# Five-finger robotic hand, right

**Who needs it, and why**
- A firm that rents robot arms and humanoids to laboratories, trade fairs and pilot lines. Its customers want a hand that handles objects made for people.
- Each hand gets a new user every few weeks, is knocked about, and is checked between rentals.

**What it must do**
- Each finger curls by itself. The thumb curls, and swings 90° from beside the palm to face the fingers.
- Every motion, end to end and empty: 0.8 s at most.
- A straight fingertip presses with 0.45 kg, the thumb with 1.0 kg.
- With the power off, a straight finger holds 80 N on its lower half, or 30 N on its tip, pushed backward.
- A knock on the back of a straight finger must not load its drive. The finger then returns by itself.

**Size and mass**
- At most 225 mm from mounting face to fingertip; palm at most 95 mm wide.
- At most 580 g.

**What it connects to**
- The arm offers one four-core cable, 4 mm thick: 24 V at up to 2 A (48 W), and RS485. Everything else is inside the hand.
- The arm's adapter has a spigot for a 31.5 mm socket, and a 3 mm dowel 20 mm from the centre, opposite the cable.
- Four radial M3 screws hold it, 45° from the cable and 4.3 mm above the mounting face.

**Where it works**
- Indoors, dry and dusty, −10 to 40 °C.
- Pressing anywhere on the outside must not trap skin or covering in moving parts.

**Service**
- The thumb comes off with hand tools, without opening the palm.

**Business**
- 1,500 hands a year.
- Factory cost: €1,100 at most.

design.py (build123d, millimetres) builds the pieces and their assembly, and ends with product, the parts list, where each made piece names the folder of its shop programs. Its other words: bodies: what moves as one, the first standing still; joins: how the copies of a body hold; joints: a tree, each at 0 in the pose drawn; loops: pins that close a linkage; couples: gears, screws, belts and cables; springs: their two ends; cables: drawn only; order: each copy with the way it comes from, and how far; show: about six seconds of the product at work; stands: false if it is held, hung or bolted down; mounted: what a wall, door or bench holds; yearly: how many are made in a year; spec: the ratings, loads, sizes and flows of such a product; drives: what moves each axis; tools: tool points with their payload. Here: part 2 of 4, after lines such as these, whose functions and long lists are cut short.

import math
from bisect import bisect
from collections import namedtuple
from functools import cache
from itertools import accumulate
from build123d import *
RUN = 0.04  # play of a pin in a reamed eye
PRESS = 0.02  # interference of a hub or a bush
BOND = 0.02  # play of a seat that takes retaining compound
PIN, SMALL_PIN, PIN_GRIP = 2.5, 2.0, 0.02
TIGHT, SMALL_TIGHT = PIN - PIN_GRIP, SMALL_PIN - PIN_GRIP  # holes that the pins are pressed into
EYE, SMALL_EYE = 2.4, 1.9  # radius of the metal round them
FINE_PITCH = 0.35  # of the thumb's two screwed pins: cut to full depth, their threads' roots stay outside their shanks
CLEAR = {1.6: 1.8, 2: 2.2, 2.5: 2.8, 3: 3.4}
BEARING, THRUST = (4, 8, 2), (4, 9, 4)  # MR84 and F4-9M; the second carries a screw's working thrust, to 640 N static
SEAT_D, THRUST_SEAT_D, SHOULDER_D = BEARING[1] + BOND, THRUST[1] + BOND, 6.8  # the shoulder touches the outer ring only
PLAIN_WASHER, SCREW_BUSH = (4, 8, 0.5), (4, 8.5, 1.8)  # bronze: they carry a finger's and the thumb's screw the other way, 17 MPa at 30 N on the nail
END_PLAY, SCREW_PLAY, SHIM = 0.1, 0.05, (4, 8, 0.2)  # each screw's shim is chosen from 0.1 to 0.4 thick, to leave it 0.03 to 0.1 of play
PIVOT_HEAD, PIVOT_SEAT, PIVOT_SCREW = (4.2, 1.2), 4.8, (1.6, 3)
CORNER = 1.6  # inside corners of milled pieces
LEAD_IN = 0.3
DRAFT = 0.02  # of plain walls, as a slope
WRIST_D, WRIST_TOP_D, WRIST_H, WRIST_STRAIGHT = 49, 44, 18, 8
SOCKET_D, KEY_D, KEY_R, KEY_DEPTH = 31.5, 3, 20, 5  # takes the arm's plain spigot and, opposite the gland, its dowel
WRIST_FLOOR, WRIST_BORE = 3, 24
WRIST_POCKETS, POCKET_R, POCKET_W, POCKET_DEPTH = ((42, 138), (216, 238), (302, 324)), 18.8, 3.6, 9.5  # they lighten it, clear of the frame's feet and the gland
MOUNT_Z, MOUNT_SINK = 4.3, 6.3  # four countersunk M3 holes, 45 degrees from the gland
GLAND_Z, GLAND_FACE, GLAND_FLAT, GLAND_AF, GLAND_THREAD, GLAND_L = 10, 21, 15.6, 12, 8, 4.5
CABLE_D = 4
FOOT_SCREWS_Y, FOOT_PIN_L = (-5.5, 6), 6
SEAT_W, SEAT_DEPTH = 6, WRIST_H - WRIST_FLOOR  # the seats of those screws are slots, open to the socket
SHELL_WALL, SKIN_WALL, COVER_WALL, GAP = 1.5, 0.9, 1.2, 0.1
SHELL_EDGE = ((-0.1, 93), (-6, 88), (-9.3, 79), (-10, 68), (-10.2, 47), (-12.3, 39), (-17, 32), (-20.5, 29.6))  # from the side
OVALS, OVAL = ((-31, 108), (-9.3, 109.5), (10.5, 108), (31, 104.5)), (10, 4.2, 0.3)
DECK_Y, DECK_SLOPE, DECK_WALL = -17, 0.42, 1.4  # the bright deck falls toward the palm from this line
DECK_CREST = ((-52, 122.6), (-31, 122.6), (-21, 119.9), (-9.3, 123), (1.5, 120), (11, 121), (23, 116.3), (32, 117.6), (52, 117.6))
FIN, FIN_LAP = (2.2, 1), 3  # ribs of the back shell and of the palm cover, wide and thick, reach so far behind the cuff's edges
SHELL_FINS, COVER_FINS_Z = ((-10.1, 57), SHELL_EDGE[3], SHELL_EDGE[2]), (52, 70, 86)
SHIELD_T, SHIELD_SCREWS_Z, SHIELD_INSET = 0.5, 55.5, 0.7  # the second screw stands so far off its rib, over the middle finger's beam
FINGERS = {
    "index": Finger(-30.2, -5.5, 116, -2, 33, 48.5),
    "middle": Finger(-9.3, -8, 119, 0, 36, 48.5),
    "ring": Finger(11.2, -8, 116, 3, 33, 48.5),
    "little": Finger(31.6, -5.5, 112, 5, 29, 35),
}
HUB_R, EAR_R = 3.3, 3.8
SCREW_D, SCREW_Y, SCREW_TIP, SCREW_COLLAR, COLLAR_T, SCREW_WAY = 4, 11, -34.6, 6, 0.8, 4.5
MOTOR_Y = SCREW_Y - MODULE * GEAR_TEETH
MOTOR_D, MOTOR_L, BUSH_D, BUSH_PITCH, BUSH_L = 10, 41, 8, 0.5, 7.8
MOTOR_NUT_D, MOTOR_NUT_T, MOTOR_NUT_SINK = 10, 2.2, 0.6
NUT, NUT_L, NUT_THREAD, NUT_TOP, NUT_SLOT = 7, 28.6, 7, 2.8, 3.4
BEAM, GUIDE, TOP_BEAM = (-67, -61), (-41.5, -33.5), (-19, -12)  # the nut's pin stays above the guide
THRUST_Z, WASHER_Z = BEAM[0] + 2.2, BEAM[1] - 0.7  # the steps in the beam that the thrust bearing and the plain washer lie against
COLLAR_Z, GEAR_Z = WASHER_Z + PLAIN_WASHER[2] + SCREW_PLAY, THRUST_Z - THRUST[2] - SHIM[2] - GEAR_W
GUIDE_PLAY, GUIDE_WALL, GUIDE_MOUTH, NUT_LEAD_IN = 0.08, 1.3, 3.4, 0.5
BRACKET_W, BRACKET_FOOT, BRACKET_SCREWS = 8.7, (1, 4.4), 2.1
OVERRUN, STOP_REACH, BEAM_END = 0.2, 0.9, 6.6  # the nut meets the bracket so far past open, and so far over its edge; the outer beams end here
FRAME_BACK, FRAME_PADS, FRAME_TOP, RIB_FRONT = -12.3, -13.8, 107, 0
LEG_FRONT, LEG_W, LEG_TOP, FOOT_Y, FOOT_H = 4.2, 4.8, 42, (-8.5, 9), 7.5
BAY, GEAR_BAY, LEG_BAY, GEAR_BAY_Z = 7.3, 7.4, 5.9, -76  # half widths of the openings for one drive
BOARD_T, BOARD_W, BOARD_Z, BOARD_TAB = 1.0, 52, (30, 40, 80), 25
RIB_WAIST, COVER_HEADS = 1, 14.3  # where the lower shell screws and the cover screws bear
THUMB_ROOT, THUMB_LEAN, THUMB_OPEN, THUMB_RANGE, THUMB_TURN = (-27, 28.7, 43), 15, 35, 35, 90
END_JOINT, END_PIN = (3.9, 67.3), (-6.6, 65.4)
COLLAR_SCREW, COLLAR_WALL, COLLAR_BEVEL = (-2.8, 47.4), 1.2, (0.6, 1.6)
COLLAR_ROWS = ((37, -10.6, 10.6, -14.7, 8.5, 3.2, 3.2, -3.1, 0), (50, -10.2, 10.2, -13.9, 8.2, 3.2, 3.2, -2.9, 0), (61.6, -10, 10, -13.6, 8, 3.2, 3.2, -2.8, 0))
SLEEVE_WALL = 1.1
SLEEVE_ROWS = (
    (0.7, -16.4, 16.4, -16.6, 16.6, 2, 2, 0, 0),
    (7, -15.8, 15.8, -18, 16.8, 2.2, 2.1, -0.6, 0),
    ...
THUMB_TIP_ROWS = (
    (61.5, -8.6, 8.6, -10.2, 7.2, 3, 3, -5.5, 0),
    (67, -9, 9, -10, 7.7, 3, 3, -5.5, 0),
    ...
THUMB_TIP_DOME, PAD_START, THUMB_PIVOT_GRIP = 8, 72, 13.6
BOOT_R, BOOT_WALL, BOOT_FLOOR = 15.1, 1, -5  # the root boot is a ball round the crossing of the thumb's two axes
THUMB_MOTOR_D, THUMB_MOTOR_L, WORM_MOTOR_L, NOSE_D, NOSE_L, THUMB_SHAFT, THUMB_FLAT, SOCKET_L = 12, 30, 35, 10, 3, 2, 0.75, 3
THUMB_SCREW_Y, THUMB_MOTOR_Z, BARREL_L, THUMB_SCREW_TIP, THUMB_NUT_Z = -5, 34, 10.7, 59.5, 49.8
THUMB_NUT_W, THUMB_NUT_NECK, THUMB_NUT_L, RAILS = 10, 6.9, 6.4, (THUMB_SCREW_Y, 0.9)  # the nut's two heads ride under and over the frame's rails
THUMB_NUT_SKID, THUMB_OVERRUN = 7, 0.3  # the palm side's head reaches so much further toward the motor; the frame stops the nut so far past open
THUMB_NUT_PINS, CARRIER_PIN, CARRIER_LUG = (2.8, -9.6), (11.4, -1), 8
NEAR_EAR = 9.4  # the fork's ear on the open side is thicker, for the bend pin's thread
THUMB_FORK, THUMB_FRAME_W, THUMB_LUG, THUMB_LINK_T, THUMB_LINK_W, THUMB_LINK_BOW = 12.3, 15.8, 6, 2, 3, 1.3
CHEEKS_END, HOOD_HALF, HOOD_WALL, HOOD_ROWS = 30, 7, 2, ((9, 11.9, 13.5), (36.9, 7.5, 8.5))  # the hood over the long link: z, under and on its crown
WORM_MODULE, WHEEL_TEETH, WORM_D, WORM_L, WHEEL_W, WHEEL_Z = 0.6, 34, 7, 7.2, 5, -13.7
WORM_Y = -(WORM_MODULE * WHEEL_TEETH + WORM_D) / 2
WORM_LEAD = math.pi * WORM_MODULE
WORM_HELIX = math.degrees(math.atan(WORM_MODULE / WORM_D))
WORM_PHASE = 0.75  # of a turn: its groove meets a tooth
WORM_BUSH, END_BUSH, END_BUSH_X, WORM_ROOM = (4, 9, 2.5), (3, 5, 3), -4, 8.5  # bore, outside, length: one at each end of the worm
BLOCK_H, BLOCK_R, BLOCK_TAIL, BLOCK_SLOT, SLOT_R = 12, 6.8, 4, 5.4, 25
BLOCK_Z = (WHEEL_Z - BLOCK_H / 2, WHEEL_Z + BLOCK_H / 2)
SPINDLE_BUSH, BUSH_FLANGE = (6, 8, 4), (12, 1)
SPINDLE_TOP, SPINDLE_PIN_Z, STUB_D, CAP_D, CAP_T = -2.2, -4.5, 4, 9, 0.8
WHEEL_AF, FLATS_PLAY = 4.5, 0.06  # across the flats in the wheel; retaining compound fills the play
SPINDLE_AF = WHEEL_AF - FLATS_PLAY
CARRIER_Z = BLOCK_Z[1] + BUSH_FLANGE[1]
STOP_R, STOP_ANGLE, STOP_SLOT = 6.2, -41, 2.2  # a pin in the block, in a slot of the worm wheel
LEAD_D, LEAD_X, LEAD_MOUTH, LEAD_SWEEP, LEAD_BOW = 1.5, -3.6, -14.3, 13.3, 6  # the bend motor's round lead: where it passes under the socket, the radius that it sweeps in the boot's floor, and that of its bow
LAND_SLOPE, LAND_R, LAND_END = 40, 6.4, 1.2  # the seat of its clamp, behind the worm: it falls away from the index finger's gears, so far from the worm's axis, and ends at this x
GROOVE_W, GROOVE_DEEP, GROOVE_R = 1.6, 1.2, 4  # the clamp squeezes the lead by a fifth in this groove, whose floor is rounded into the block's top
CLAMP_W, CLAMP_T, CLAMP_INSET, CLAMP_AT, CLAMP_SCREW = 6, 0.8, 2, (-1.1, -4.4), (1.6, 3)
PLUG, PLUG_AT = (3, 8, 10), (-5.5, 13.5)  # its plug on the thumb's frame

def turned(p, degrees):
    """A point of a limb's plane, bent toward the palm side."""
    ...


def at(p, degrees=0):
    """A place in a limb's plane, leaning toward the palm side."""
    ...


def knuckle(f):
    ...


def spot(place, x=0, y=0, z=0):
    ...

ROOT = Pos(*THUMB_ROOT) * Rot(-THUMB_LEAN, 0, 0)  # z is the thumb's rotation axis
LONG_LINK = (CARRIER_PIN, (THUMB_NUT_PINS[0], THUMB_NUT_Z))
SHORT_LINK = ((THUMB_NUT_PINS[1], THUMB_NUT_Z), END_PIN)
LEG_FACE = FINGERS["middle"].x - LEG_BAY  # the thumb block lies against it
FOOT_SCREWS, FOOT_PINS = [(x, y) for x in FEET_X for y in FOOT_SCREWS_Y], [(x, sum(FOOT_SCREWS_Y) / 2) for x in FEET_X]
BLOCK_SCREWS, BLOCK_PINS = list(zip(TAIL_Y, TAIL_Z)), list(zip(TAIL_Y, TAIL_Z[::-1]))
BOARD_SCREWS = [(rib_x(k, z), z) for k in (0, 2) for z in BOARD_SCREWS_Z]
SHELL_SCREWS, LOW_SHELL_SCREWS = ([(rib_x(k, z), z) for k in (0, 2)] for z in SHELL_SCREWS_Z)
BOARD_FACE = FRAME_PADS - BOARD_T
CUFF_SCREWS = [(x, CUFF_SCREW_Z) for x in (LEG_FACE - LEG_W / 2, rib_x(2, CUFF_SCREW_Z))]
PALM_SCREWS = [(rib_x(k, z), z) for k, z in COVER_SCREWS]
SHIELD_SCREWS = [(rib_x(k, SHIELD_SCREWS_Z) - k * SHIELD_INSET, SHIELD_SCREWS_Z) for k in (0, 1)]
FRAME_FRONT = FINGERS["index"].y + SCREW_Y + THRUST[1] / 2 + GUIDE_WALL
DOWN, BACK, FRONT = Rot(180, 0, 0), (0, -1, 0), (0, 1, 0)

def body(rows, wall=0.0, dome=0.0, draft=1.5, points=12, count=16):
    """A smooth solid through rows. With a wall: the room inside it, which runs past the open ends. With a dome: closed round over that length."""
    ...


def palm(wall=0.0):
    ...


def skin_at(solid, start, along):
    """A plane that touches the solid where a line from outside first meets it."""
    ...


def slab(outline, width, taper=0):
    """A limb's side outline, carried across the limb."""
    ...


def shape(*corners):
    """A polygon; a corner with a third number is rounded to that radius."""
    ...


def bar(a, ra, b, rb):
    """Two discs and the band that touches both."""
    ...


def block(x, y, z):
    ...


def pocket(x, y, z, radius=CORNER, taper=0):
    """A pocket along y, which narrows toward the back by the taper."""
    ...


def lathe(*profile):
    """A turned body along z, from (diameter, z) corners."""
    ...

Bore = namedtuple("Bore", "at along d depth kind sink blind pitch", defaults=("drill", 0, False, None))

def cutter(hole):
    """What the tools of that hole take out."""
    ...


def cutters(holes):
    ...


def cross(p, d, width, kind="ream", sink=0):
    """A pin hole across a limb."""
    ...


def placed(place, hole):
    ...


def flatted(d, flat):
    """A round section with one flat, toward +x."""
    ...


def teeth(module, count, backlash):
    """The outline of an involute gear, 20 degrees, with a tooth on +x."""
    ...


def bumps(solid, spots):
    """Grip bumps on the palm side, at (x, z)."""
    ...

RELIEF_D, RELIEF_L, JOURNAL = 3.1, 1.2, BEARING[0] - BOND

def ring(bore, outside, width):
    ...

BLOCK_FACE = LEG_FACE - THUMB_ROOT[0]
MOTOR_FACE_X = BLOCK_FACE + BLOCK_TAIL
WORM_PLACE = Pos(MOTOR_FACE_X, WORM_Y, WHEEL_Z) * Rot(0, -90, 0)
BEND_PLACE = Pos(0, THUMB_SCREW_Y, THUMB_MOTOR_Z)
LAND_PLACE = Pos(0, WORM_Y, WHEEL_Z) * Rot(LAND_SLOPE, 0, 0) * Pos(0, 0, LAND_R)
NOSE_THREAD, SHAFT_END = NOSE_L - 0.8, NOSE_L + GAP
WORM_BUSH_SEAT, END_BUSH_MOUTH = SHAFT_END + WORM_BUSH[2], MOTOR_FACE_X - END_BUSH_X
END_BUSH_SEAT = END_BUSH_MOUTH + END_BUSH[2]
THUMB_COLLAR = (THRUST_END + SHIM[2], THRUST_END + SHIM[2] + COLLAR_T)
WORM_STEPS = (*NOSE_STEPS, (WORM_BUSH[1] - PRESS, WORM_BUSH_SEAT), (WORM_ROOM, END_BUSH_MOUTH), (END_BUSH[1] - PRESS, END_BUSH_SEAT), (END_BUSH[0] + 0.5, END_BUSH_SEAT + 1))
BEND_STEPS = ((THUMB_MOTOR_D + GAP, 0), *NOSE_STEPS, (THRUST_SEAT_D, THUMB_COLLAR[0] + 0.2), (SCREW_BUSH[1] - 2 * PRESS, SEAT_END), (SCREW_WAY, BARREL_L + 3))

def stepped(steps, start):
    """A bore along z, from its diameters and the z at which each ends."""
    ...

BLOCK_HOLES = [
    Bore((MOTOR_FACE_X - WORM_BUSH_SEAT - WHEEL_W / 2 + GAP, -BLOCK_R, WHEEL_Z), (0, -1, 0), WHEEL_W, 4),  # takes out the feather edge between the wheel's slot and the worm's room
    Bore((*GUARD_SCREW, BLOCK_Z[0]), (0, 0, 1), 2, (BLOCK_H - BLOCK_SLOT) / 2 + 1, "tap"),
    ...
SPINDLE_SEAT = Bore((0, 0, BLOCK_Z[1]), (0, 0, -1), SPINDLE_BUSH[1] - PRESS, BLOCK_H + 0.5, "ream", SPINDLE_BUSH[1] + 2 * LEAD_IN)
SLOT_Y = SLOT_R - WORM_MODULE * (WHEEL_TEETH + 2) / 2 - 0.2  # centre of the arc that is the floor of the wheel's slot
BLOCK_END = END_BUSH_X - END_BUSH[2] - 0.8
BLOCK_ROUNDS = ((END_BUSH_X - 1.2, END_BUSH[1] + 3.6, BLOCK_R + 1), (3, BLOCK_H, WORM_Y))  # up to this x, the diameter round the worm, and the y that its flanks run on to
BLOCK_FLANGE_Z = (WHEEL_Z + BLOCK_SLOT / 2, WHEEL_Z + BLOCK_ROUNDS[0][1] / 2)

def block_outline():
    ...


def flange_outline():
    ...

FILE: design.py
def block_blank():
    """The thumb's block as its outline leaves it, with a lug for the lead's clamp and a flange for the wheel guard's brim."""
    far, back = WORM_Y - BLOCK_H / 2, spot(LAND_PLACE, y=-BLOCK_H / 2)[1] - 0.2
    lug = shape((BLOCK_END, WORM_Y), (BLOCK_END, back), (LAND_END, back), (LAND_END, far, CORNER), (BLOCK_FACE / 2, far), (BLOCK_FACE / 2, WORM_Y))
    with BuildPart() as part:
        extrude(Plane.XY.offset(BLOCK_Z[0]) * (block_outline() + lug), BLOCK_H, dir=(0, 0, 1))
        extrude(Plane.XY.offset(BLOCK_FLANGE_Z[0]) * flange_outline(), BLOCK_FLANGE_Z[1] - BLOCK_FLANGE_Z[0], dir=(0, 0, 1))
    return part.part


def block_end_cut():
    """The far end of the worm's housing is rounded, so that it keeps within the skin; the clamp's land stays."""
    with BuildPart() as part:
        for x, d, front in BLOCK_ROUNDS:
            with BuildSketch(Plane.YZ.offset(x)):
                with Locations((front, WHEEL_Z)):
                    Rectangle(-2 * WORM_Y + front, BLOCK_H + 2, align=(Align.MAX, Align.CENTER))
                with Locations((WORM_Y, WHEEL_Z)):
                    Circle(d / 2, mode=Mode.SUBTRACT)
                with Locations((WORM_Y + 2 * BLOCK_R, WHEEL_Z)):
                    Rectangle(4 * BLOCK_R, d, mode=Mode.SUBTRACT)
            extrude(amount=BLOCK_END - 1 - x)
        add(LAND_PLACE * block([x for x, _, _ in BLOCK_ROUNDS], (-BLOCK_H / 2, BLOCK_H / 2), (-LAND_R, 0)), mode=Mode.SUBTRACT)
    return part.part


def slope_top(depth):
    """The y at which a slope that lies so deep under the clamp's land meets the block's top."""
    _, y, z = spot(LAND_PLACE, z=-depth)
    return y + (BLOCK_Z[1] - z) / math.tan(math.radians(LAND_SLOPE))


def lead_groove():
    """From the block's top down through the clamp's land."""
    edge, top, end = slope_top(GROOVE_DEEP), BLOCK_Z[1], spot(LAND_PLACE, 0, -BLOCK_H, -GROOVE_DEEP)[1:]
    side = shape((edge + 2, top + 1), (end[0], top + 1), end, (edge, top, GROOVE_R), (edge + 2, top))
    return Pos(LEAD_X, 0, 0) * slab(side, GROOVE_W)


def make_thumb_block():
    """Carries the spindle in two bushes with the wheel between them, and houses the worm, which has a bush at each end."""
    with BuildPart() as part:
        add(block_blank())
        add(block_end_cut(), mode=Mode.SUBTRACT)
        add(lead_groove(), mode=Mode.SUBTRACT)
        with Locations((0, SLOT_Y, WHEEL_Z)):
            Cylinder(SLOT_R, BLOCK_SLOT, mode=Mode.SUBTRACT)
        add(WORM_PLACE * stepped(WORM_STEPS, 0), mode=Mode.SUBTRACT)
        add(cutters([SPINDLE_SEAT, *BLOCK_HOLES]), mode=Mode.SUBTRACT)
    return part.part


def clamp_outline():
    with BuildSketch() as sketch:
        with Locations((CLAMP_INSET - CLAMP_W / 2, CLAMP_W / 2 - CLAMP_INSET)):
            RectangleRounded(CLAMP_W, CLAMP_W, 0.6)
        Circle(CLEAR[CLAMP_SCREW[0]] / 2, mode=Mode.SUBTRACT)
    return sketch.sketch


def make_lead_clamp():
    """Screwed flat on the block's land, it grips the bend motor's lead in the groove, against pull, push and twist."""
    with BuildPart() as part:
        extrude(clamp_outline(), CLAMP_T, dir=(0, 0, 1))
    return part.part


def make_spindle_bush():
    """The flange bears at z = 0."""
    (bore, outside, length), (flange, thick) = SPINDLE_BUSH, BUSH_FLANGE
    return lathe((bore, thick - length), (outside - 0.6, thick - length), (outside, thick - length + 0.3), (outside, 0), (flange, 0), (flange, thick), (bore + 0.6, thick), (bore, thick - 0.3))


def make_end_bush():
    return ring(*END_BUSH)


def bush_profile(bore, outside, length):
    """The end that goes in first has a lead-in."""
    return ((bore, 0), (outside, 0), (outside, length - 0.2), (outside - 0.4, length), (bore, length))


def make_worm_bush():
    """Pressed to its shoulder behind the worm, and backed by the motor's nose."""
    return lathe(*bush_profile(*WORM_BUSH))


def make_screw_bush():
    """Pressed to its shoulder in the thumb's frame. Its bore guides the screw, and its face takes a push on the back of the thumb."""
    return lathe(*bush_profile(*SCREW_BUSH))


SPINDLE_D, SPINDLE_HEAD = SPINDLE_BUSH[0] - RUN, SPINDLE_BUSH[0] + PRESS
WHEEL_FACES = (WHEEL_Z - WHEEL_W / 2, WHEEL_Z + WHEEL_W / 2)
CAP_Z = BLOCK_Z[0] - BUSH_FLANGE[1] - END_PLAY
SPINDLE_END, STUB = CAP_Z + 0.3, STUB_D - BOND
SPINDLE_PROFILE = (
    (0, SPINDLE_TOP), (SPINDLE_HEAD - 0.6, SPINDLE_TOP), (SPINDLE_HEAD, SPINDLE_TOP - 0.3), (SPINDLE_HEAD, CARRIER_Z + GAP), (SPINDLE_D, CARRIER_Z),
    (SPINDLE_D, WHEEL_FACES[0] + 1), (STUB, WHEEL_FACES[0]), (STUB, SPINDLE_END + 0.3), (STUB - 0.6, SPINDLE_END), (0, SPINDLE_END),
)
SPINDLE_HOLES = [cross((0, SPINDLE_PIN_Z), SMALL_PIN + RUN, SPINDLE_HEAD + 1), Bore((0, 0, SPINDLE_END), (0, 0, 1), 2, 4.6, "tap")]


def make_spindle():
    """It slips through the wheel, led by a cone; two flats carry the torque."""
    with BuildPart() as part:
        add(lathe(*SPINDLE_PROFILE))
        add([block(sorted((side * SPINDLE_AF / 2, side * 5)), (-5, 5), (SPINDLE_END, WHEEL_FACES[1])) for side in (1, -1)], mode=Mode.SUBTRACT)
        add(cutters(SPINDLE_HOLES), mode=Mode.SUBTRACT)
    return part.part


CAP_PROFILE = (
    (STUB_D, WHEEL_FACES[0]), (SPINDLE_D - 0.4, WHEEL_FACES[0]), (SPINDLE_D, WHEEL_FACES[0] - 0.2), (SPINDLE_D, CAP_Z), (CAP_D, CAP_Z), (CAP_D, CAP_Z - CAP_T),
    (CLEAR[2], CAP_Z - CAP_T), (CLEAR[2], CAP_Z), (STUB_D, CAP_Z),
)


def make_spindle_cap():
    """The spindle's lower journal: its screw draws the wheel up against the ends of the flats, clear of the block."""
    return lathe(*CAP_PROFILE)


WHEEL_BACKLASH = 0.06
STOP_ARC = (90 + STOP_ANGLE, 90 + STOP_ANGLE + THUMB_TURN)  # its ends meet the pin just outside the range


def wheel_bore():
    with BuildSketch() as sketch:
        Circle(SPINDLE_BUSH[0] / 2)
        Rectangle(WHEEL_AF, 2 * WHEEL_AF, mode=Mode.INTERSECT)
    return sketch.sketch


def make_worm_wheel():
    """Helical teeth, right-handed."""
    # The smallest hob is too large to cut a throat round this worm. The teeth are hobbed straight through, and the hard worm beds 0.05 into them in the running-in
    twist = math.degrees(WHEEL_W * math.tan(math.radians(WORM_HELIX)) / (WORM_MODULE * WHEEL_TEETH / 2))
    with BuildPart() as part:
        rim = Pos(0, 0, -WHEEL_W / 2) * Rot(0, 0, -twist / 2) * teeth(WORM_MODULE, WHEEL_TEETH, WHEEL_BACKLASH)
        add(Solid.extrude_linear_with_rotation(rim, (0, 0, 0), (0, 0, WHEEL_W), twist))
        extrude(wheel_bore(), WHEEL_W, both=True, mode=Mode.SUBTRACT)
        with BuildSketch():
            SlotArc(Edge.make_circle(STOP_R, start_angle=STOP_ARC[0], end_angle=STOP_ARC[1]), STOP_SLOT)
        extrude(amount=WHEEL_W, both=True, mode=Mode.SUBTRACT)
    return part.part


WORM_OUT, WORM_ROOT = WORM_D + 2 * WORM_MODULE, WORM_D - 2.5 * WORM_MODULE
WORM_GROOVE = WORM_LEAD / 2 - 2.5 * WORM_MODULE * math.tan(math.radians(20))  # width at its root
WORM_SPAN = (MOTOR_FACE_X - WORM_L / 2, MOTOR_FACE_X + WORM_L / 2)
WORM_JOURNAL, END_JOURNAL = WORM_BUSH[0] - RUN, END_BUSH[0] - RUN
WORM_NECK, WORM_FACES = WORM_ROOT - 0.1, (WORM_BUSH_SEAT + END_PLAY / 2, END_BUSH_MOUTH - END_PLAY / 2)
WORM_PROFILE = (
    (0, SHAFT_END), (WORM_JOURNAL - 0.6, SHAFT_END), (WORM_JOURNAL, SHAFT_END + 0.3), (WORM_JOURNAL, WORM_FACES[0]), (SCREW_COLLAR, WORM_FACES[0]), (SCREW_COLLAR, WORM_FACES[0] + 2),
    (WORM_NECK, WORM_FACES[0] + 2), (WORM_NECK, WORM_SPAN[0]), (WORM_OUT, WORM_SPAN[0]), (WORM_OUT, WORM_SPAN[1]), (WORM_NECK, WORM_SPAN[1]), (WORM_NECK, WORM_FACES[1]),
    (END_JOURNAL, WORM_FACES[1]), (END_JOURNAL, END_BUSH_SEAT - 0.3), (END_JOURNAL - 0.6, END_BUSH_SEAT), (0, END_BUSH_SEAT),
)
SOCKET_HOLE = Bore((0, 0, SHAFT_END), (0, 0, 1), 2 * THUMB_FLAT, SOCKET_L + 1)


def shaft_socket():
    """Takes the flatted shaft of a thumb motor."""
    with BuildPart() as part:
        extrude(Plane.XY.offset(NOSE_L) * flatted(THUMB_SHAFT + RUN, THUMB_FLAT + RUN / 2), SOCKET_L + GAP)
        add(cutter(SOCKET_HOLE))
    return part.part


def make_worm():
    """One start, right-handed, case-hardened and polished. Its shoulders bear on the bushes; with them it locks itself from a friction of 0.047."""
    depth = (WORM_OUT - WORM_ROOT) / 2 + 0.2
    mouth = WORM_GROOVE / 2 + depth * math.tan(math.radians(20))
    groove = Plane.XZ * shape((WORM_ROOT / 2, -WORM_GROOVE / 2), (WORM_ROOT / 2 + depth, -mouth), (WORM_ROOT / 2 + depth, mouth), (WORM_ROOT / 2, WORM_GROOVE / 2)).face()
    turn = Solid.sweep(groove, Wire([Edge.make_helix(WORM_LEAD, WORM_LEAD, WORM_D / 2)]), is_frenet=True)
    with BuildPart() as part:
        add(lathe(*WORM_PROFILE))
        for k in range(-3, 3):
            add(Pos(0, 0, MOTOR_FACE_X + (k + WORM_PHASE) * WORM_LEAD) * turn, mode=Mode.SUBTRACT)
        add(shaft_socket(), mode=Mode.SUBTRACT)
    return part.part


THUMB_SCREW_L = THUMB_SCREW_TIP - THUMB_MOTOR_Z
THUMB_RELIEF, BUSH_JOURNAL = (BARREL_L - 0.2, BARREL_L - 0.2 + RELIEF_L), SCREW_BUSH[0] - RUN
THUMB_SCREW_PROFILE = (
    (0, SHAFT_END), (JOURNAL - 0.6, SHAFT_END), (JOURNAL, SHAFT_END + 0.3), (JOURNAL, THUMB_COLLAR[0]), (SCREW_COLLAR, THUMB_COLLAR[0]), (SCREW_COLLAR, THUMB_COLLAR[1]),
    (BUSH_JOURNAL, THUMB_COLLAR[1]), (BUSH_JOURNAL, THUMB_RELIEF[0]),
    (RELIEF_D, THUMB_RELIEF[0]), (RELIEF_D, THUMB_RELIEF[1]), (SCREW_D, THUMB_RELIEF[1]), (SCREW_D, THUMB_SCREW_L - 0.5), (SCREW_D - 1, THUMB_SCREW_L), (0, THUMB_SCREW_L),
)


def make_thumb_screw():
    """M4; the collar carries a pinch through the shim into the thrust bearing, which lies on the motor's nose, and the other way into the bush."""
    with BuildPart() as part:
        add(lathe(*THUMB_SCREW_PROFILE))
        add(shaft_socket(), mode=Mode.SUBTRACT)
    return part.part


def nosed_motor(length):
    """Planetary gearhead with a threaded nose, coreless motor and encoder; it is screwed home against its face at z = 0."""
    d, back, bore = THUMB_MOTOR_D, -length, THUMB_SHAFT + RUN
    return lathe((0, back), (d - 0.6, back), (d - 0.6, back + 2), (d, back + 2), (d, -9), (d - 0.4, -9), (d - 0.4, -8.6), (d, -8.6), (d, 0), (NOSE_D, 0), (NOSE_D, NOSE_THREAD), (8.8, NOSE_THREAD), (8.8, NOSE_L), (5, NOSE_L), (5, NOSE_L - 0.5), (bore, NOSE_L - 0.5), (bore, -3), (0, -3))


def make_thumb_motor():
    return nosed_motor(THUMB_MOTOR_L)


def make_worm_motor():
    return nosed_motor(WORM_MOTOR_L)


def flatted_shaft():
    with BuildPart() as part:
        add(lathe((0, -2.95), (THUMB_SHAFT, -2.95), (THUMB_SHAFT, NOSE_L + SOCKET_L - 0.4), (THUMB_SHAFT - 0.4, NOSE_L + SOCKET_L - 0.2), (0, NOSE_L + SOCKET_L - 0.2)))
        add(block((THUMB_FLAT, 5), (-5, 5), (NOSE_L - 0.3, 20)), mode=Mode.SUBTRACT)
    return part.part


def make_thumb_motor_shaft():
    return flatted_shaft()


def make_worm_motor_shaft():
    return flatted_shaft()


def make_thumb_plug():
    """A mated plug and socket, lying on x = 0."""
    thick, wide, long = PLUG
    with BuildPart() as part:
        add(block((0, thick), (-wide / 2, wide / 2), (0, 0.6 * long)))
        add(block((0.3, thick - 0.3), (0.5 - wide / 2, wide / 2 - 0.5), (0.6 * long, long)))
    return part.part


ScrewPin = namedtuple("ScrewPin", "thread threaded pin length head high key")
BEND_PIN = ScrewPin(3, NEAR_EAR - THUMB_FORK / 2 - 2 * GAP, PIN, NEAR_EAR + THUMB_FRAME_W / 2, 4, 2, 1.5)
ANCHOR_PIN = ScrewPin(2.5, (CARRIER_LUG - THUMB_LINK_T) / 2 - 2 * GAP, SMALL_PIN, CARRIER_LUG, 3.5, 1.6, 1.3)
SLIP, KEY_DEEP = 0.03, 0.6  # play of their shanks; depth of their sockets, as a share of the head
PIN_RELIEF, PIN_UNDERCUT = 1, 0.6  # their threads' relief: long, and under the thread's diameter


def screw_pin_profile(p):
    """The head bears at z = 0; behind it come the thread's relief, the thread, and a plain shank that passes the thread's core."""
    shank, neck, relief = p.pin - SLIP, p.thread - PIN_UNDERCUT, -PIN_RELIEF
    return (
        (0, -p.length), (shank - 0.8, -p.length), (shank, 0.7 - p.length), (shank, -p.threaded), (p.thread, LEAD_IN - p.threaded), (p.thread, relief), (neck, relief), (neck, 0),
        (p.head, 0), (p.head, p.high - LEAD_IN), (p.head - 2 * LEAD_IN, p.high), (0, p.high),
    )


def key_pilot(p):
    return Bore((0, 0, p.high), (0, 0, -1), p.key, KEY_DEEP * p.high + GAP)


def screw_pin(p):
    """Screwed into the near ear of a fork up to its head, and out again, from one side; it slips into the far ear."""
    with BuildPart() as part:
        add(lathe(*screw_pin_profile(p)))
        with BuildSketch(Plane.XY.offset(p.high)):
            RegularPolygon(p.key / 2, 6, major_radius=False)
        extrude(amount=-KEY_DEEP * p.high, mode=Mode.SUBTRACT)
        add(cutter(key_pilot(p)), mode=Mode.SUBTRACT)
    return part.part


def screw_pin_holes(p, place, near):
    """Reamed in line through both ears, then tapped in the one whose face is at x = -near."""
    return [Bore((-near, *place), (1, 0, 0), p.pin, p.length + 0.5, "ream"), Bore((-near, *place), (1, 0, 0), p.thread, p.threaded + 3 * FINE_PITCH, "tap", pitch=FINE_PITCH)]


def make_thumb_pin():
    return screw_pin(BEND_PIN)


def make_anchor_pin():
    return screw_pin(ANCHOR_PIN)


CARRIER_W, CARRIER_EYE = THUMB_FORK - 2 * GAP, turned(CARRIER_PIN, -THUMB_OPEN)
CARRIER_FOOT = (-4.5, 6)
CLEVIS, CLEVIS_ANGLE, CLEVIS_DEPTH = THUMB_LINK_T + GAP, 45, 2.4
CARRIER_HOLES = [
    cross((0, 0), PIN, CARRIER_W, sink=PIN + 2 * LEAD_IN),
    *screw_pin_holes(ANCHOR_PIN, CARRIER_EYE, CARRIER_LUG / 2),
    cross((0, SPINDLE_PIN_Z), SMALL_TIGHT, CARRIER_W),
]
CARRIER_SOCKET = Bore((0, 0, CARRIER_Z), (0, 0, 1), SPINDLE_BUSH[0], SPINDLE_TOP - CARRIER_Z, "flat", SPINDLE_BUSH[0] + 2 * LEAD_IN)


def carrier_blank():
    with BuildSketch() as side:
        add(bar((0, 0), HUB_R, CARRIER_EYE, EYE - GAP))
        add(shape((CARRIER_FOOT[0], CARRIER_Z), (CARRIER_FOOT[1], CARRIER_Z), (CARRIER_FOOT[1], -1, 4), (CARRIER_EYE[0] + 1.9, CARRIER_EYE[1] - 1.2), (0, 0), (-2.6, 2), (CARRIER_FOOT[0], -0.5)))
    with BuildPart() as part:
        add(slab(side.sketch, CARRIER_W) & block((-9, 9), (-20, CARRIER_FOOT[1]), (-20, 20)))
        add(slab(side.sketch, CARRIER_LUG))
    return part.part


def make_carrier():
    """Turns on the spindle, and holds the thumb's bend pin and the long link's anchor."""
    with BuildPart() as part:
        add(carrier_blank())
        add(at(CARRIER_EYE, CLEVIS_ANGLE) * block((-CLEVIS / 2, CLEVIS / 2), (-20, 20), (-CLEVIS_DEPTH, 9)), mode=Mode.SUBTRACT)
        add(cutters([CARRIER_SOCKET, *CARRIER_HOLES]), mode=Mode.SUBTRACT)
    return part.part


THUMB_FRAME_HOLES = [
    *screw_pin_holes(BEND_PIN, (0, 0), NEAR_EAR),
    cross(END_JOINT, PIN + RUN, THUMB_LUG),
    *(Bore((side * THUMB_FRAME_W / 2, *COLLAR_SCREW), (-side, 0, 0), 2, 5.3, "tap") for side in (1, -1)),
]
NUT_WAY = (THUMB_NUT_Z - THUMB_NUT_L / 2 - THUMB_OVERRUN, 60.2)

def thumb_frame_blank():
    wide, fork, lug, way_x = THUMB_FRAME_W / 2, THUMB_FORK / 2, THUMB_LUG / 2, NUT / 2 + GUIDE_PLAY / 2
    barrel_y, lug_y, nose, front = (THUMB_SCREW_Y - 5.9, THUMB_SCREW_Y + 5.9), (END_JOINT[0] - 2.3, END_JOINT[0] + 2.3), NUT_WAY[1] + 1.5, END_JOINT[1] + 2.3
    half = [(wide, 50), (5.6, 53.5, CORNER), (5.6, nose), (lug, nose, 1.1), (lug, front)]
    ear = [(-wide, HUB_R + 2, CORNER), (-NEAR_EAR, HUB_R), (-NEAR_EAR, -HUB_R), (wide, -HUB_R)]
    with BuildPart() as part:
        with BuildSketch(Plane.XZ.offset(-lug_y[1])):
            add(shape(*half, *((-c[0], *c[1:]) for c in half[::-1]), *ear))
        extrude(amount=lug_y[1] - barrel_y[0])
        add(pocket((-fork, fork), (-20, 20), (-9, THUMB_MOTOR_Z), 1.1), mode=Mode.SUBTRACT)
        add(pocket((-way_x, way_x), (-20, 20), NUT_WAY, 1.1), mode=Mode.SUBTRACT)
        for y, z in (((HUB_R, 9), (-9, CHEEKS_END)), ((RAILS[1], 9), (CHEEKS_END, NUT_WAY[1])), ((-20, THUMB_SCREW_Y), (-9, THUMB_MOTOR_Z)), ((-20, RAILS[0]), (THUMB_MOTOR_Z + BARREL_L, 80)), ((-20, lug_y[0]), (nose, 80))):
            add(block((-10, 10), y, z), mode=Mode.SUBTRACT)
        for side in (1, -1):
            add(block(sorted((side * 6, side * 9)), (-20, THUMB_SCREW_Y), (0, 80)), mode=Mode.SUBTRACT)
            add(block(sorted((side * 4, side * 9)), (4.5, 20), (0, 80)), mode=Mode.SUBTRACT)
    return part.part


def make_thumb_frame():
    """The thumb's base segment: a fork round the bend motor, the bearings' barrel, the nut's rails, and the end joint's lug."""
    with BuildPart() as part:
        add(thumb_frame_blank())
        add(BEND_PLACE * stepped(BEND_STEPS, -2), mode=Mode.SUBTRACT)
        add(cutters(THUMB_FRAME_HOLES), mode=Mode.SUBTRACT)
    return part.part


THUMB_NUT_Y = (THUMB_NUT_PINS[1] - SMALL_EYE, THUMB_NUT_PINS[0] + SMALL_EYE)
THUMB_NUT_HOLES = [*(cross((y, 0), SMALL_TIGHT, THUMB_NUT_W) for y in THUMB_NUT_PINS), Bore((0, THUMB_SCREW_Y, -THUMB_NUT_L / 2), (0, 0, 1), SCREW_D, THUMB_NUT_L + 1.5, "tap")]
NECK_Y = (RAILS[0] - GUIDE_PLAY / 2, RAILS[1] + GUIDE_PLAY / 2)
CLEVIS_FLOORS = (THUMB_NUT_PINS[1] + SMALL_EYE + GAP, THUMB_NUT_PINS[0] - SMALL_EYE - GAP)


def thumb_nut_blank():
    """Both heads, before their clevises are cut and the neck is undercut."""
    (low, high), half = THUMB_NUT_Y, THUMB_NUT_L / 2
    with BuildPart() as part:
        with BuildSketch(Plane.XZ.offset(-low)):
            Circle(THUMB_NUT_W / 2)
            Rectangle(THUMB_NUT_W, half, align=(Align.CENTER, Align.MIN))
            Rectangle(THUMB_NUT_W, THUMB_NUT_L, mode=Mode.INTERSECT)
        extrude(amount=low - NECK_Y[1])
        add(block((-THUMB_NUT_W / 2, THUMB_NUT_W / 2), (NECK_Y[1], high), (-half - THUMB_NUT_SKID, half)))
    return part.part


def make_thumb_nut():
    """Pulls the long link and pushes the short one. It drops between the rails and is turned a quarter; its skids and square back head keep the tilt off the screw."""
    with BuildPart() as part:
        add(thumb_nut_blank())
        add(Rot(-90, 0, 0) * Pos(0, 0, NECK_Y[0]) * ring(THUMB_NUT_NECK, 2 * THUMB_NUT_W, NECK_Y[1] - NECK_Y[0]), mode=Mode.SUBTRACT)
        add([block((-CLEVIS / 2, CLEVIS / 2), y, (-20, 9)) for y in ((-20, CLEVIS_FLOORS[0]), (CLEVIS_FLOORS[1], 9))], mode=Mode.SUBTRACT)
        add(cutters(THUMB_NUT_HOLES), mode=Mode.SUBTRACT)
    return part.part


def flat_link_outline(length, far_eye, bow=0):
    with BuildSketch() as sketch:
        if bow:
            SlotArc(Edge.make_three_point_arc((0, 0), (-bow, length / 2), (0, length)), THUMB_LINK_W)
        else:
            Rectangle(THUMB_LINK_W, length, align=(Align.CENTER, Align.MIN))
        Circle(SMALL_EYE)
        with Locations((0, length)):
            Circle(far_eye)
    return sketch.sketch


def flat_link_holes(length, near, far):
    return [cross((0, 0), near, THUMB_LINK_T), cross((0, length), far, THUMB_LINK_T)]


LONG_LINK_EYES, SHORT_LINK_EYES = (SMALL_PIN, SMALL_PIN + RUN), (SMALL_PIN + RUN, PIN + RUN)


def flat_link(length, far_eye, eyes, bow=0):
    with BuildPart() as part:
        add(slab(flat_link_outline(length, far_eye, bow), THUMB_LINK_T))
        add(cutters(flat_link_holes(length, *eyes)), mode=Mode.SUBTRACT)
    return part.part


def make_long_thumb_link():
    return flat_link(math.dist(*LONG_LINK), SMALL_EYE, LONG_LINK_EYES)


def make_short_thumb_link():
    """Bowed round the end of the screw."""
    return flat_link(math.dist(*SHORT_LINK), EYE, SHORT_LINK_EYES, THUMB_LINK_BOW)


def hood_body(inside=False):
    """An arch that follows the long link; its inside runs past both ends."""
    with BuildPart() as part:
        for (z, under, on), beyond in zip(HOOD_ROWS, (-GAP, GAP)):
            half, crown, corner = (HOOD_HALF - HOOD_WALL, under, 3) if inside else (HOOD_HALF, on, 4.2)
            foot, top = RAILS[1] - 1, half - DRAFT * (crown - HUB_R)
            with BuildSketch(Plane.XY.offset(z + beyond * inside)):
                add(shape((-half - DRAFT * (HUB_R - foot), foot), (half + DRAFT * (HUB_R - foot), foot), (top, crown, corner), (-top, crown, corner)))
        loft()
        add(slab(shape((RAILS[1], 0), (20, 0), (20, z + inside - 20 * DRAFT), (RAILS[1], z + inside)), 20), mode=Mode.INTERSECT)
    return part.part


def make_link_hood():
    """The gripping face of the thumb's base segment, under the sleeve. It stands on the frame's cheeks, whose insides keep it from spreading, and ends at the collar."""
    with BuildPart() as part:
        add(hood_body())
        add(hood_body(inside=True), mode=Mode.SUBTRACT)
        add([block(sorted((side * (THUMB_FORK / 2 - BOND), side * 9)), (0, HUB_R), (0, CHEEKS_END + GAP)) for side in (1, -1)], mode=Mode.SUBTRACT)
        add(slab(shape((0, 0), (15, 0), (15, BOOT_R - 6), (0, BOOT_R + 1.1)), 20), mode=Mode.SUBTRACT)  # clear of the root boot
    return part.part


def collar_body(wall=0.0):
    return body(COLLAR_ROWS, wall, draft=0, count=6)


def collar_outside():
    """Its far rim is bevelled."""
    (z, *sides, behind, before, mid, flute), (inward, long) = COLLAR_ROWS[-1], COLLAR_BEVEL
    rows = tuple((z + step * long, *(v + way_in * step * inward + way_in * inward for v, way_in in zip(sides, (1, -1, 1, -1))), behind, before, mid, flute) for step in (-16, 1))
    return collar_body() & body(rows, draft=0, count=2)


COLLAR_HOLES = [Bore((side * 10.3, *COLLAR_SCREW), (-side, 0, 0), CLEAR[2], 2.5, "drill", 4.5) for side in (1, -1)]


def collar_room():
    with BuildPart() as room:
        add(collar_body(COLLAR_WALL))
        with BuildSketch(Plane.XY.offset(COLLAR_SCREW[1] - 3)):  # pads that bear on the thumb's frame
            with Locations(*((side * (THUMB_FRAME_W / 2 + 2.15), COLLAR_SCREW[0]) for side in (1, -1))):
                Rectangle(4, 4)
        extrude(amount=22, taper=-1.4, mode=Mode.SUBTRACT)
    return room.part


def collar_casting():
    with BuildPart() as part:
        add(collar_outside())
        add(collar_room(), mode=Mode.SUBTRACT)
    return part.part


def make_thumb_collar():
    with BuildPart() as part:
        add(collar_casting())
        add(cutters(COLLAR_HOLES), mode=Mode.SUBTRACT)
    return part.part


def thumb_tip_body():
    return body(THUMB_TIP_ROWS, 0, THUMB_TIP_DOME, count=26)


NAIL = -6.2  # the metal back ends here, toward the pad
PAD_EDGE = ((12, PAD_START), (-2, PAD_START + 0.5), (NAIL, PAD_START + 5), (NAIL, 95))
THUMB_TIP_HOLES = [cross(END_JOINT, TIGHT, THUMB_PIVOT_GRIP), cross(END_PIN, TIGHT, THUMB_PIVOT_GRIP)]
THUMB_PIVOT_SEATS = [Bore((side * 10, *p), (-side, 0, 0), PIVOT_SEAT, 10 - THUMB_PIVOT_GRIP / 2, "flat") for p in (END_JOINT, END_PIN) for side in (1, -1)]


def pad_key():
    with BuildPart() as part:
        with BuildSketch(Plane.XZ.offset(1 - NAIL)):
            with Locations((0, PAD_START + 9)):
                SlotOverall(10, 2.4, rotation=90)
        extrude(amount=-3.8, taper=2)
    return part.part


def thumb_tip_casting(edge=PAD_EDGE):
    """With the pad's far side as its edge, the tip and its pad as one."""
    with BuildSketch() as side:
        add(bar(END_PIN, 3.3, END_JOINT, 3.2))
        add(shape(*edge, (-14, 95), (-14, END_PIN[1] + 3), (END_PIN[0] - 2.6, END_PIN[1] - 1.9), END_PIN, END_JOINT, (END_JOINT[0] + 2.6, END_JOINT[1] - 1.8), (12, PAD_START - 2)))
    with BuildPart() as part:
        add(thumb_tip_body())
        add(slab(side.sketch, 24), mode=Mode.INTERSECT)
        for y, lean_out in ((-12, 0.12), (THUMB_TIP_ROWS[0][7], 0), (12, 0.32)):
            with BuildSketch(Plane.XZ.offset(-y)):
                with Locations((0, 60)):
                    Rectangle(THUMB_LUG + 2 * (GAP + lean_out), 2 * (10.8 + lean_out))
        loft(ruled=True, mode=Mode.SUBTRACT)
        add(pad_key())
    return part.part


def make_thumb_tip():
    with BuildPart() as part:
        add(thumb_tip_casting())
        add(cutters(THUMB_TIP_HOLES + THUMB_PIVOT_SEATS), mode=Mode.SUBTRACT)
    return part.part


def thumb_bumps():
    return bumps(thumb_tip_body(), [(x, z) for z in (78, 80.6, 83.2, 85.8) for x in (-5.2, -2.6, 0, 2.6, 5.2) if abs(x) < 5 or z < 85])


def make_thumb_pad():
    with BuildPart() as part:
        add(thumb_tip_body())
        add(slab(shape(*PAD_EDGE, (12, 95)), 24), mode=Mode.INTERSECT)
        add(thumb_bumps())
        add(pad_key(), mode=Mode.SUBTRACT)
    return part.part


def sleeve_body(wall=0.0):
    return body(SLEEVE_ROWS, wall, draft=0)


def make_thumb_sleeve():
    with BuildPart() as part:
        add(sleeve_body())
        add(sleeve_body(SLEEVE_WALL), mode=Mode.SUBTRACT)
    return part.part


def boot_room(wall):
    with BuildPart() as part:
        Sphere(BOOT_R - wall, rotation=(0, 0, -90))
        split(bisect_by=Plane.XY.offset(BOOT_FLOOR + wall))
    return part.part


def boot_core():
    """The room in the root boot, with the windows for the thumb's frame, its leads, its long link and the carrier. The bend motor's lead rises through a sector in its floor."""
    floor = (BOOT_FLOOR - 1, BOOT_FLOOR + BOOT_WALL + 0.3)
    with BuildPart() as part:
        add(boot_room(BOOT_WALL))
        add(Pos((THUMB_FRAME_W / 2 - NEAR_EAR) / 2, 0, 0) * slab(shape((0, -2), (-20, 1.6), (-20, 40), (7.5, 40), (7.5, 20)), THUMB_FRAME_W / 2 + NEAR_EAR + 0.8))
        add(Pos(THUMB_FRAME_W / 2, 0, 0) * slab(shape((0, 0), (-20, 2.5), (-20, 40), (16, 40), (16, 20)), 2 * PLUG[0]))
        add(slab(shape((0, 0), (20, 16), (20, 40), (0, 40)), THUMB_LINK_T + 1.4))
        add(block((-CARRIER_W / 2, CARRIER_W / 2), CARRIER_FOOT, floor))
        add(block((-NEAR_EAR - 0.4, THUMB_FRAME_W / 2 + 0.4), (CARRIER_FOOT[0], CARRIER_FOOT[1] - 2), floor))
        add(block((-CARRIER_LUG / 2, CARRIER_LUG / 2), (0, CARRIER_EYE[0] + EYE), floor))
        with BuildSketch(Plane.XY.offset(floor[0])):
            Circle(LEAD_SWEEP)
            add(shape((0, 0), (16, -14), (16, 16), (0, 16)), mode=Mode.INTERSECT)
        extrude(amount=floor[1] - floor[0])
    return part.part


def boot_pin_holes():
    """For the two screwed pins and their key; the heads stretch them in passing."""
    return [Solid.make_cylinder(pin.head / 2 - 0.3, 20, Plane((0, *p), z_dir=(-1, 0, 0))) for p, pin in (((0, 0), BEND_PIN), (CARRIER_EYE, ANCHOR_PIN))]


def make_root_boot():
    """Turns with the carrier; the thumb swings in its window, under the sleeve."""
    with BuildPart() as part:
        add(boot_room(0))
        add(boot_core(), mode=Mode.SUBTRACT)
        add(boot_pin_holes(), mode=Mode.SUBTRACT)
    return part.part


# ---- Wrist

WRIST_PROFILE = (
    (SOCKET_D + 1, 0), (WRIST_D - 0.8, 0), (WRIST_D, 0.4), (WRIST_D, WRIST_STRAIGHT, 12), (WRIST_TOP_D, WRIST_H), (WRIST_BORE + 1, WRIST_H), (WRIST_BORE, WRIST_H - 0.5), (WRIST_BORE, WRIST_H - WRIST_FLOOR),
    (SOCKET_D, WRIST_H - WRIST_FLOOR), (SOCKET_D, 0.5),
)
WRIST_HOLES = [
    *(placed(Rot(0, 0, angle), Bore((WRIST_D / 2, 0, MOUNT_Z), (-1, 0, 0), CLEAR[3], (WRIST_D - SOCKET_D) / 2 + 1, "drill", MOUNT_SINK)) for angle in range(45, 360, 90)),
    *(Bore((x, y, WRIST_H), (0, 0, -1), CLEAR[2.5], WRIST_FLOOR + 0.5) for x, y in FOOT_SCREWS),
    *(Bore((x, y, WRIST_H), (0, 0, -1), PIN + BOND, FOOT_PIN_L / 2 + 0.5, "ream", PIN + 2 * LEAD_IN, True) for x, y in FOOT_PINS),
    Bore((0, KEY_R, 0), (0, 0, 1), KEY_D, KEY_DEPTH, "ream", KEY_D + 2 * LEAD_IN, True),
]
GLAND_HOLE = Bore((0, -GLAND_FACE, GLAND_Z), (0, 1, 0), GLAND_THREAD, 7, "tap")


def pocket_arcs():
    return [Edge.make_circle(POCKET_R, start_angle=start, end_angle=end) for start, end in WRIST_POCKETS]


def seat_slots():
    """Each runs outward from the wrist's bore to a screw, square through the socket's wall."""
    return [(screw.normalized() * (WRIST_BORE - SEAT_W - 1) / 2, screw) for screw in map(Vector, FOOT_SCREWS)]


def make_wrist():
    with BuildPart() as part:
        add(lathe(*WRIST_PROFILE))
        with BuildSketch(Plane.XY.offset(WRIST_H)):
            for arc in pocket_arcs():
                SlotArc(arc, POCKET_W)
        extrude(amount=-POCKET_DEPTH, mode=Mode.SUBTRACT)
        with BuildSketch(Plane.XZ.offset(GLAND_FACE)):
            with Locations((0, GLAND_HOLE.at[2] + 10)):
                SlotCenterToCenter(20, GLAND_FLAT, rotation=90)
        extrude(amount=6, mode=Mode.SUBTRACT)
        for start, end in seat_slots():
            with BuildSketch():
                SlotCenterPoint((start + end) / 2, end, SEAT_W)
            extrude(amount=SEAT_DEPTH, mode=Mode.SUBTRACT)
        add(cutters([*WRIST_HOLES, GLAND_HOLE]), mode=Mode.SUBTRACT)
    return part.part


def make_gland():
    """M8 x 1, plated brass; the thread points to -z."""
    with BuildPart() as part:
        add(lathe((0, -GLAND_L), (GLAND_THREAD, -GLAND_L), (GLAND_THREAD, 3.2), (10.6, 3.2), (10.6, 9.5, 2.4), (0, 9.5)))
        for z, height in ((0, 2.4), (3.2, 3.4)):
            with BuildSketch(Plane.XY.offset(z)):
                RegularPolygon(GLAND_AF / 2, 6, major_radius=False)
                Circle(GLAND_AF / 2 + 0.7, mode=Mode.INTERSECT)
            extrude(amount=height)
        Cylinder(CABLE_D / 2, 30, mode=Mode.SUBTRACT)
    return part.part


# ---- Palm frame


def bracket_seat_holes():
    """From the finger's knuckle."""
    return [Bore((x, BRACKET_FOOT[0], sum(TOP_BEAM) / 2), (0, -1, 0), CLEAR[2], 3.5) for x in (-BRACKET_SCREWS, BRACKET_SCREWS)]


def frame_holes():
    return [
        *(placed(knuckle(f), hole) for f in FINGERS.values() for hole in bracket_seat_holes()),
        *(Bore((x, y, WRIST_H), (0, 0, 1), 2.5, 5.8, "tap") for x, y in FOOT_SCREWS),
        *(Bore((x, y, WRIST_H), (0, 0, 1), TIGHT, FOOT_PIN_L / 2 + 0.5, "ream", blind=True) for x, y in FOOT_PINS),
        *(Bore((x, FRAME_PADS, z), (0, 1, 0), 2, 3.8, "tap") for x, z in BOARD_SCREWS),
        *(Bore((x, FRAME_BACK, z), (0, 1, 0), 2, 3.2, "tap") for x, z in CUFF_SCREWS),
        *(Bore((x, FRAME_FRONT, z), (0, -1, 0), 2, 3.8, "tap") for x, z in PALM_SCREWS + SHIELD_SCREWS),
        *(Bore((x, RIB_FRONT, z), (0, -1, 0), CLEAR[2], 9) for x, z in SHELL_SCREWS),
        *(Bore((x, RIB_WAIST, z), (0, -1, 0), CLEAR[2], RIB_WAIST - FRAME_PADS + 0.2) for x, z in LOW_SHELL_SCREWS),
        *(Bore((LEG_FACE - LEG_W, *spot(ROOT, 0, y, z)[1:]), (1, 0, 0), CLEAR[2.5], LEG_W + 0.3) for y, z in BLOCK_SCREWS),
        *(Bore((LEG_FACE - LEG_W, *spot(ROOT, 0, y, z)[1:]), (1, 0, 0), PIN + BOND, LEG_W + 0.3, "ream") for y, z in BLOCK_PINS),
    ]


HEAD_SEAT, RIB_BACK = -2, -8  # of the brackets' screws; of the ribs where the shell's bosses stand


def frame_blank():
    """A comb of three ribs that carries, for each finger, a bearing beam, a guide for the nut and a seat for the knuckle bracket."""
    through, front, back = (-20, 30), 30, -20
    index, middle, ring_, little = FINGERS.values()
    with BuildPart() as part:
        add(block((-40, 40), (FRAME_PADS, FRAME_FRONT), (WRIST_H, FRAME_TOP)))
        for f in FINGERS.values():
            out = -1 if f is index else 1 if f is little else 0
            span = lambda half: (-half - 30 * (out < 0), half + 30 * (out > 0))
            cuts = [
                pocket(span(BAY), through, (BEAM[1], GUIDE[0])),
                pocket(span(BAY), (MOTOR_Y + MOTOR_D / 2 + 0.3, front), (WASHER_Z, GUIDE[0])),
                pocket(span(BAY), through, (GUIDE[1], TOP_BEAM[0])),
                pocket(span(BAY), (back, MOTOR_Y + MOTOR_D / 2 + 0.3), (BEAM[1], TOP_BEAM[0])),
                pocket(span(GEAR_BAY), through, (GEAR_BAY_Z, BEAM[0])),
                pocket(span(LEG_BAY), through, (-120, BEAM[0] - 5)),
                pocket(span(BAY + 0.3), through, (TOP_BEAM[1], 20)),
                pocket(span(BAY + 0.3), (BRACKET_FOOT[0] + 1.3, front), (TOP_BEAM[0] - 11, 20)),
                pocket((-BRACKET_W / 2 - RUN, BRACKET_W / 2 + RUN), (BRACKET_FOOT[0], front), (TOP_BEAM[0] - 3, 0)),
                pocket((-BRACKET_SCREWS - 2.1, BRACKET_SCREWS + 2.1), (back, HEAD_SEAT), (sum(TOP_BEAM) / 2 - 2.1, sum(TOP_BEAM) / 2 + 2.1), 2),
                pocket((-BUSH_D / 2 - RUN / 2, BUSH_D / 2 + RUN / 2), (back, MOTOR_Y + BUSH_D / 2), (BEAM[0] - 3, BEAM[1] + 3)),
                pocket(span(BAY), (SCREW_Y + NUT / 2 + GUIDE_WALL, front), (WASHER_Z, 0)),
                block((-GUIDE_MOUTH / 2, GUIDE_MOUTH / 2), (SCREW_Y - (NUT + GUIDE_PLAY) / 2, front), (GUIDE[0] - 1, GUIDE[1] + 1)),
            ]
            if out:  # the outer ends keep within the palm's rounded sides
                cuts += [pocket((out * end, out * 40), y, z) for end, y, z in (
                    (NUT / 2 + GUIDE_WALL, through, (BEAM[1], TOP_BEAM[0])),
                    (BRACKET_W / 2 + 1.2, through, (GUIDE[1], 0)),
                    (BEAM_END, through, (BEAM[0] - 5, BEAM[1] + 5)),
                    (4.8, (SCREW_Y + 2.6, front), (BEAM[0] - 5, BEAM[1] + 5)),
                )]
                cuts += [pocket(span(BAY), (back, MOTOR_Y - 3.2), (BEAM[0] - 5, BEAM[1] + 5)), pocket(span(BAY), (back, HEAD_SEAT - 1.2), (GUIDE[1], 0))]
            add([knuckle(f) * cut for cut in cuts], mode=Mode.SUBTRACT)
        add(pocket((middle.x, ring_.x - 5), through, (0, ring_.z + BEAM[0] - 0.5)), mode=Mode.SUBTRACT)
        add(pocket((-50, LEG_FACE - LEG_W), through, (0, LEG_TOP + 2)), mode=Mode.SUBTRACT)
        for y, z in (
            ((back, FOOT_Y[0]), (0, WRIST_H + FOOT_H)),
            ((FOOT_Y[1], front), (0, LEG_TOP)),
            ((LEG_FRONT, front), (WRIST_H + FOOT_H, LEG_TOP)),
            ((RIB_FRONT, front), (86, 120)),
        ):
            add(block((-45, 45), y, z), mode=Mode.SUBTRACT)
        for x, z in LOW_SHELL_SCREWS:
            add(block((x - 5, x + 5), (RIB_WAIST, front), (z - 2.5, z + 10)), mode=Mode.SUBTRACT)
        add(block((-45, 45), (back, FRAME_BACK), (0, 120)) - [Solid.make_cylinder(2.6, 20, Plane((x, -25, z), z_dir=(0, 1, 0))) for x, z in BOARD_SCREWS + LOW_SHELL_SCREWS], mode=Mode.SUBTRACT)
        for x, z in SHELL_SCREWS:
            add(pocket((x - 3.4, x + 3.4), (back, RIB_BACK), (z - 3.2, 120)), mode=Mode.SUBTRACT)
    return part.part


BEARING_END = THRUST_Z + END_PLAY + BEARING[2]
SCREW_STEPS = ((THRUST_SEAT_D, THRUST_Z), (SEAT_D, BEARING_END), (SHOULDER_D, BEARING_END + 0.2), (SCREW_WAY, BEAM[1]))


def make_palm_frame():
    """Each nut's guide is a T-slot, open toward the palm."""
    side = (-(NUT + GUIDE_PLAY) / 2, (NUT + GUIDE_PLAY) / 2)
    with BuildPart() as part:
        add(frame_blank())
        for f in FINGERS.values():
            screw = knuckle(f) * Pos(0, SCREW_Y, 0)
            add(screw * stepped(SCREW_STEPS, BEAM[0]), mode=Mode.SUBTRACT)
            add(screw * lathe((0, BEAM[0]), (THRUST_SEAT_D + 2 * LEAD_IN, BEAM[0]), (THRUST_SEAT_D, BEAM[0] + LEAD_IN), (0, BEAM[0] + LEAD_IN)), mode=Mode.SUBTRACT)
            add(screw * block(side, side, (GUIDE[0] - 1, GUIDE[1] + 1)), mode=Mode.SUBTRACT)
            add(knuckle(f) * cutter(Bore((0, MOTOR_Y, BEAM[0]), (0, 0, 1), MOTOR_NUT_D + RUN, MOTOR_NUT_SINK, "flat")), mode=Mode.SUBTRACT)
        add(cutters(frame_holes()), mode=Mode.SUBTRACT)
    return part.part


def shield_outline():
    """In the sheet's own plane: x as the hand's, y up from the wrist's end."""
    index, (left, _), (right, _) = FINGERS["index"], *SHIELD_SCREWS
    outer, low, top = spot(knuckle(index), -BEAM_END, 0, GEAR_Z)[0], index.z + GEAR_Z - 1, SHIELD_SCREWS_Z + 2.5
    with BuildSketch() as sketch:
        add(shape((outer, low, 1.5), (left + 1, low, 1.5), (left + 3, low + 3, 1.5), (right + 2.5, low + 3, 1.5), (right + 2.5, top, 1.5), (left - 3, top, 1.5), (outer, index.z + WASHER_Z, 1.5)))
        with Locations(*SHIELD_SCREWS):
            Circle(CLEAR[2] / 2, mode=Mode.SUBTRACT)
    return sketch.sketch


def make_gear_shield():
    """Lies on the index finger's beam and two ribs, between the thumb's socket and the gears of two fingers."""
    with BuildPart() as part:
        extrude(shield_outline(), SHIELD_T, dir=(0, 0, 1))
    return part.part


def board_outline():
    """In the board's own plane: x as the hand's, y up from the wrist's end."""
    low, waist, top = BOARD_Z
    half = [(BOARD_TAB / 2, low, 1), (BOARD_TAB / 2, waist, 1), (BOARD_W / 2, waist, 2), (BOARD_W / 2, top, 2)]
    return [*half, *((-c[0], *c[1:]) for c in half[::-1])]


def make_board():
    with BuildPart() as part:
        with BuildSketch():
            add(shape(*board_outline()))
            with Locations(*BOARD_SCREWS, *LOW_SHELL_SCREWS):
                Circle(CLEAR[2] / 2, mode=Mode.SUBTRACT)
        extrude(amount=BOARD_T)
    return part.part


# ---- Covers


@cache
def under_deck(drop):
    """All that lies more than this below the scalloped deck between the knuckles."""
    start = -26
    with BuildPart() as part:
        with BuildSketch(Plane.XZ.offset(-start)):
            with BuildLine():
                crest = [(x, z - drop + (DECK_Y - start) * DECK_SLOPE) for x, z in DECK_CREST]
                Spline(*crest, tangents=[(1, 0)] * len(crest))
                Polyline(crest[-1], (crest[-1][0], 0), (crest[0][0], 0), crest[0])
            make_face()
        extrude(amount=40, dir=(0, 1, -DECK_SLOPE))
    return part.part


def behind_edge(grow=0.0):
    """All that lies behind and above the white shell's edge."""
    edge = [(y + grow, z - grow) for y, z in SHELL_EDGE]
    with BuildSketch() as side:
        with BuildLine():
            Spline(*edge)
            Polyline(edge[-1], (-30, edge[-1][1]), (-30, 135), (edge[0][0], 135), edge[0])
        make_face()
    return slab(side.sketch, 100)


def post(x, z, y, d, taper=1):
    """A boss along y that widens from y[0] to y[1]."""
    length = abs(y[1] - y[0])
    return Solid.make_cone(d / 2, d / 2 + length * math.tan(math.radians(taper)), length, Plane((x, y[0], z), z_dir=(0, y[1] - y[0], 0)))


def inside_wall(solids, wall):
    """Bosses and ribs, cut off in the middle of the wall that they stand on."""
    return [solid & palm(wall) for solid in solids]


def fin(side, z, edge, root):
    """A rib along y from its root, whose tip passes a gap inside the cuff's edge at y = edge and has a lead-in."""
    (wide, thick), onward = FIN, math.copysign(1, edge - root)
    outer = abs(skin_at(palm(SHELL_WALL), (side * 60, edge, z), (-side, 0, 0)).origin.X) - GAP
    with BuildPart() as part:
        for along, lead_in in ((-abs(edge - root), 0), (FIN_LAP - 1, 0), (FIN_LAP, 0.6)):
            grow = -along * DRAFT / 2
            with BuildSketch(Plane.XZ.offset(-edge - onward * along)):
                with Locations((side * (outer - (wide + lead_in) / 2), z)):
                    Rectangle(wide - lead_in + 2 * grow, thick + 2 * grow)
        loft(ruled=True)
    return part.part


def shell_fins():
    """They keep the cuff's horns from being pushed in."""
    return inside_wall([fin(side, z, y, -22) for y, z in SHELL_FINS for side in (1, -1)], SHELL_WALL / 2)


SHELL_BOSSES = [(x, z, seat, floor) for screws, seat, floor in ((SHELL_SCREWS, RIB_BACK, -16.6), (LOW_SHELL_SCREWS, BOARD_FACE, -19.6)) for x, z in screws]


def shell_ovals():
    length, width, height = OVAL
    with BuildPart() as part:
        for x, z in OVALS:
            with BuildSketch(skin_at(palm(), (x, -60, z), FRONT).offset(-0.5)):
                SlotOverall(length + 0.8, width + 0.8)
            extrude(amount=height + 0.5, taper=42)
    return part.solids()


def shell_bosses():
    return inside_wall([post(x, z, (seat, -25), 4) for x, z, seat, _ in SHELL_BOSSES], SHELL_WALL / 2)
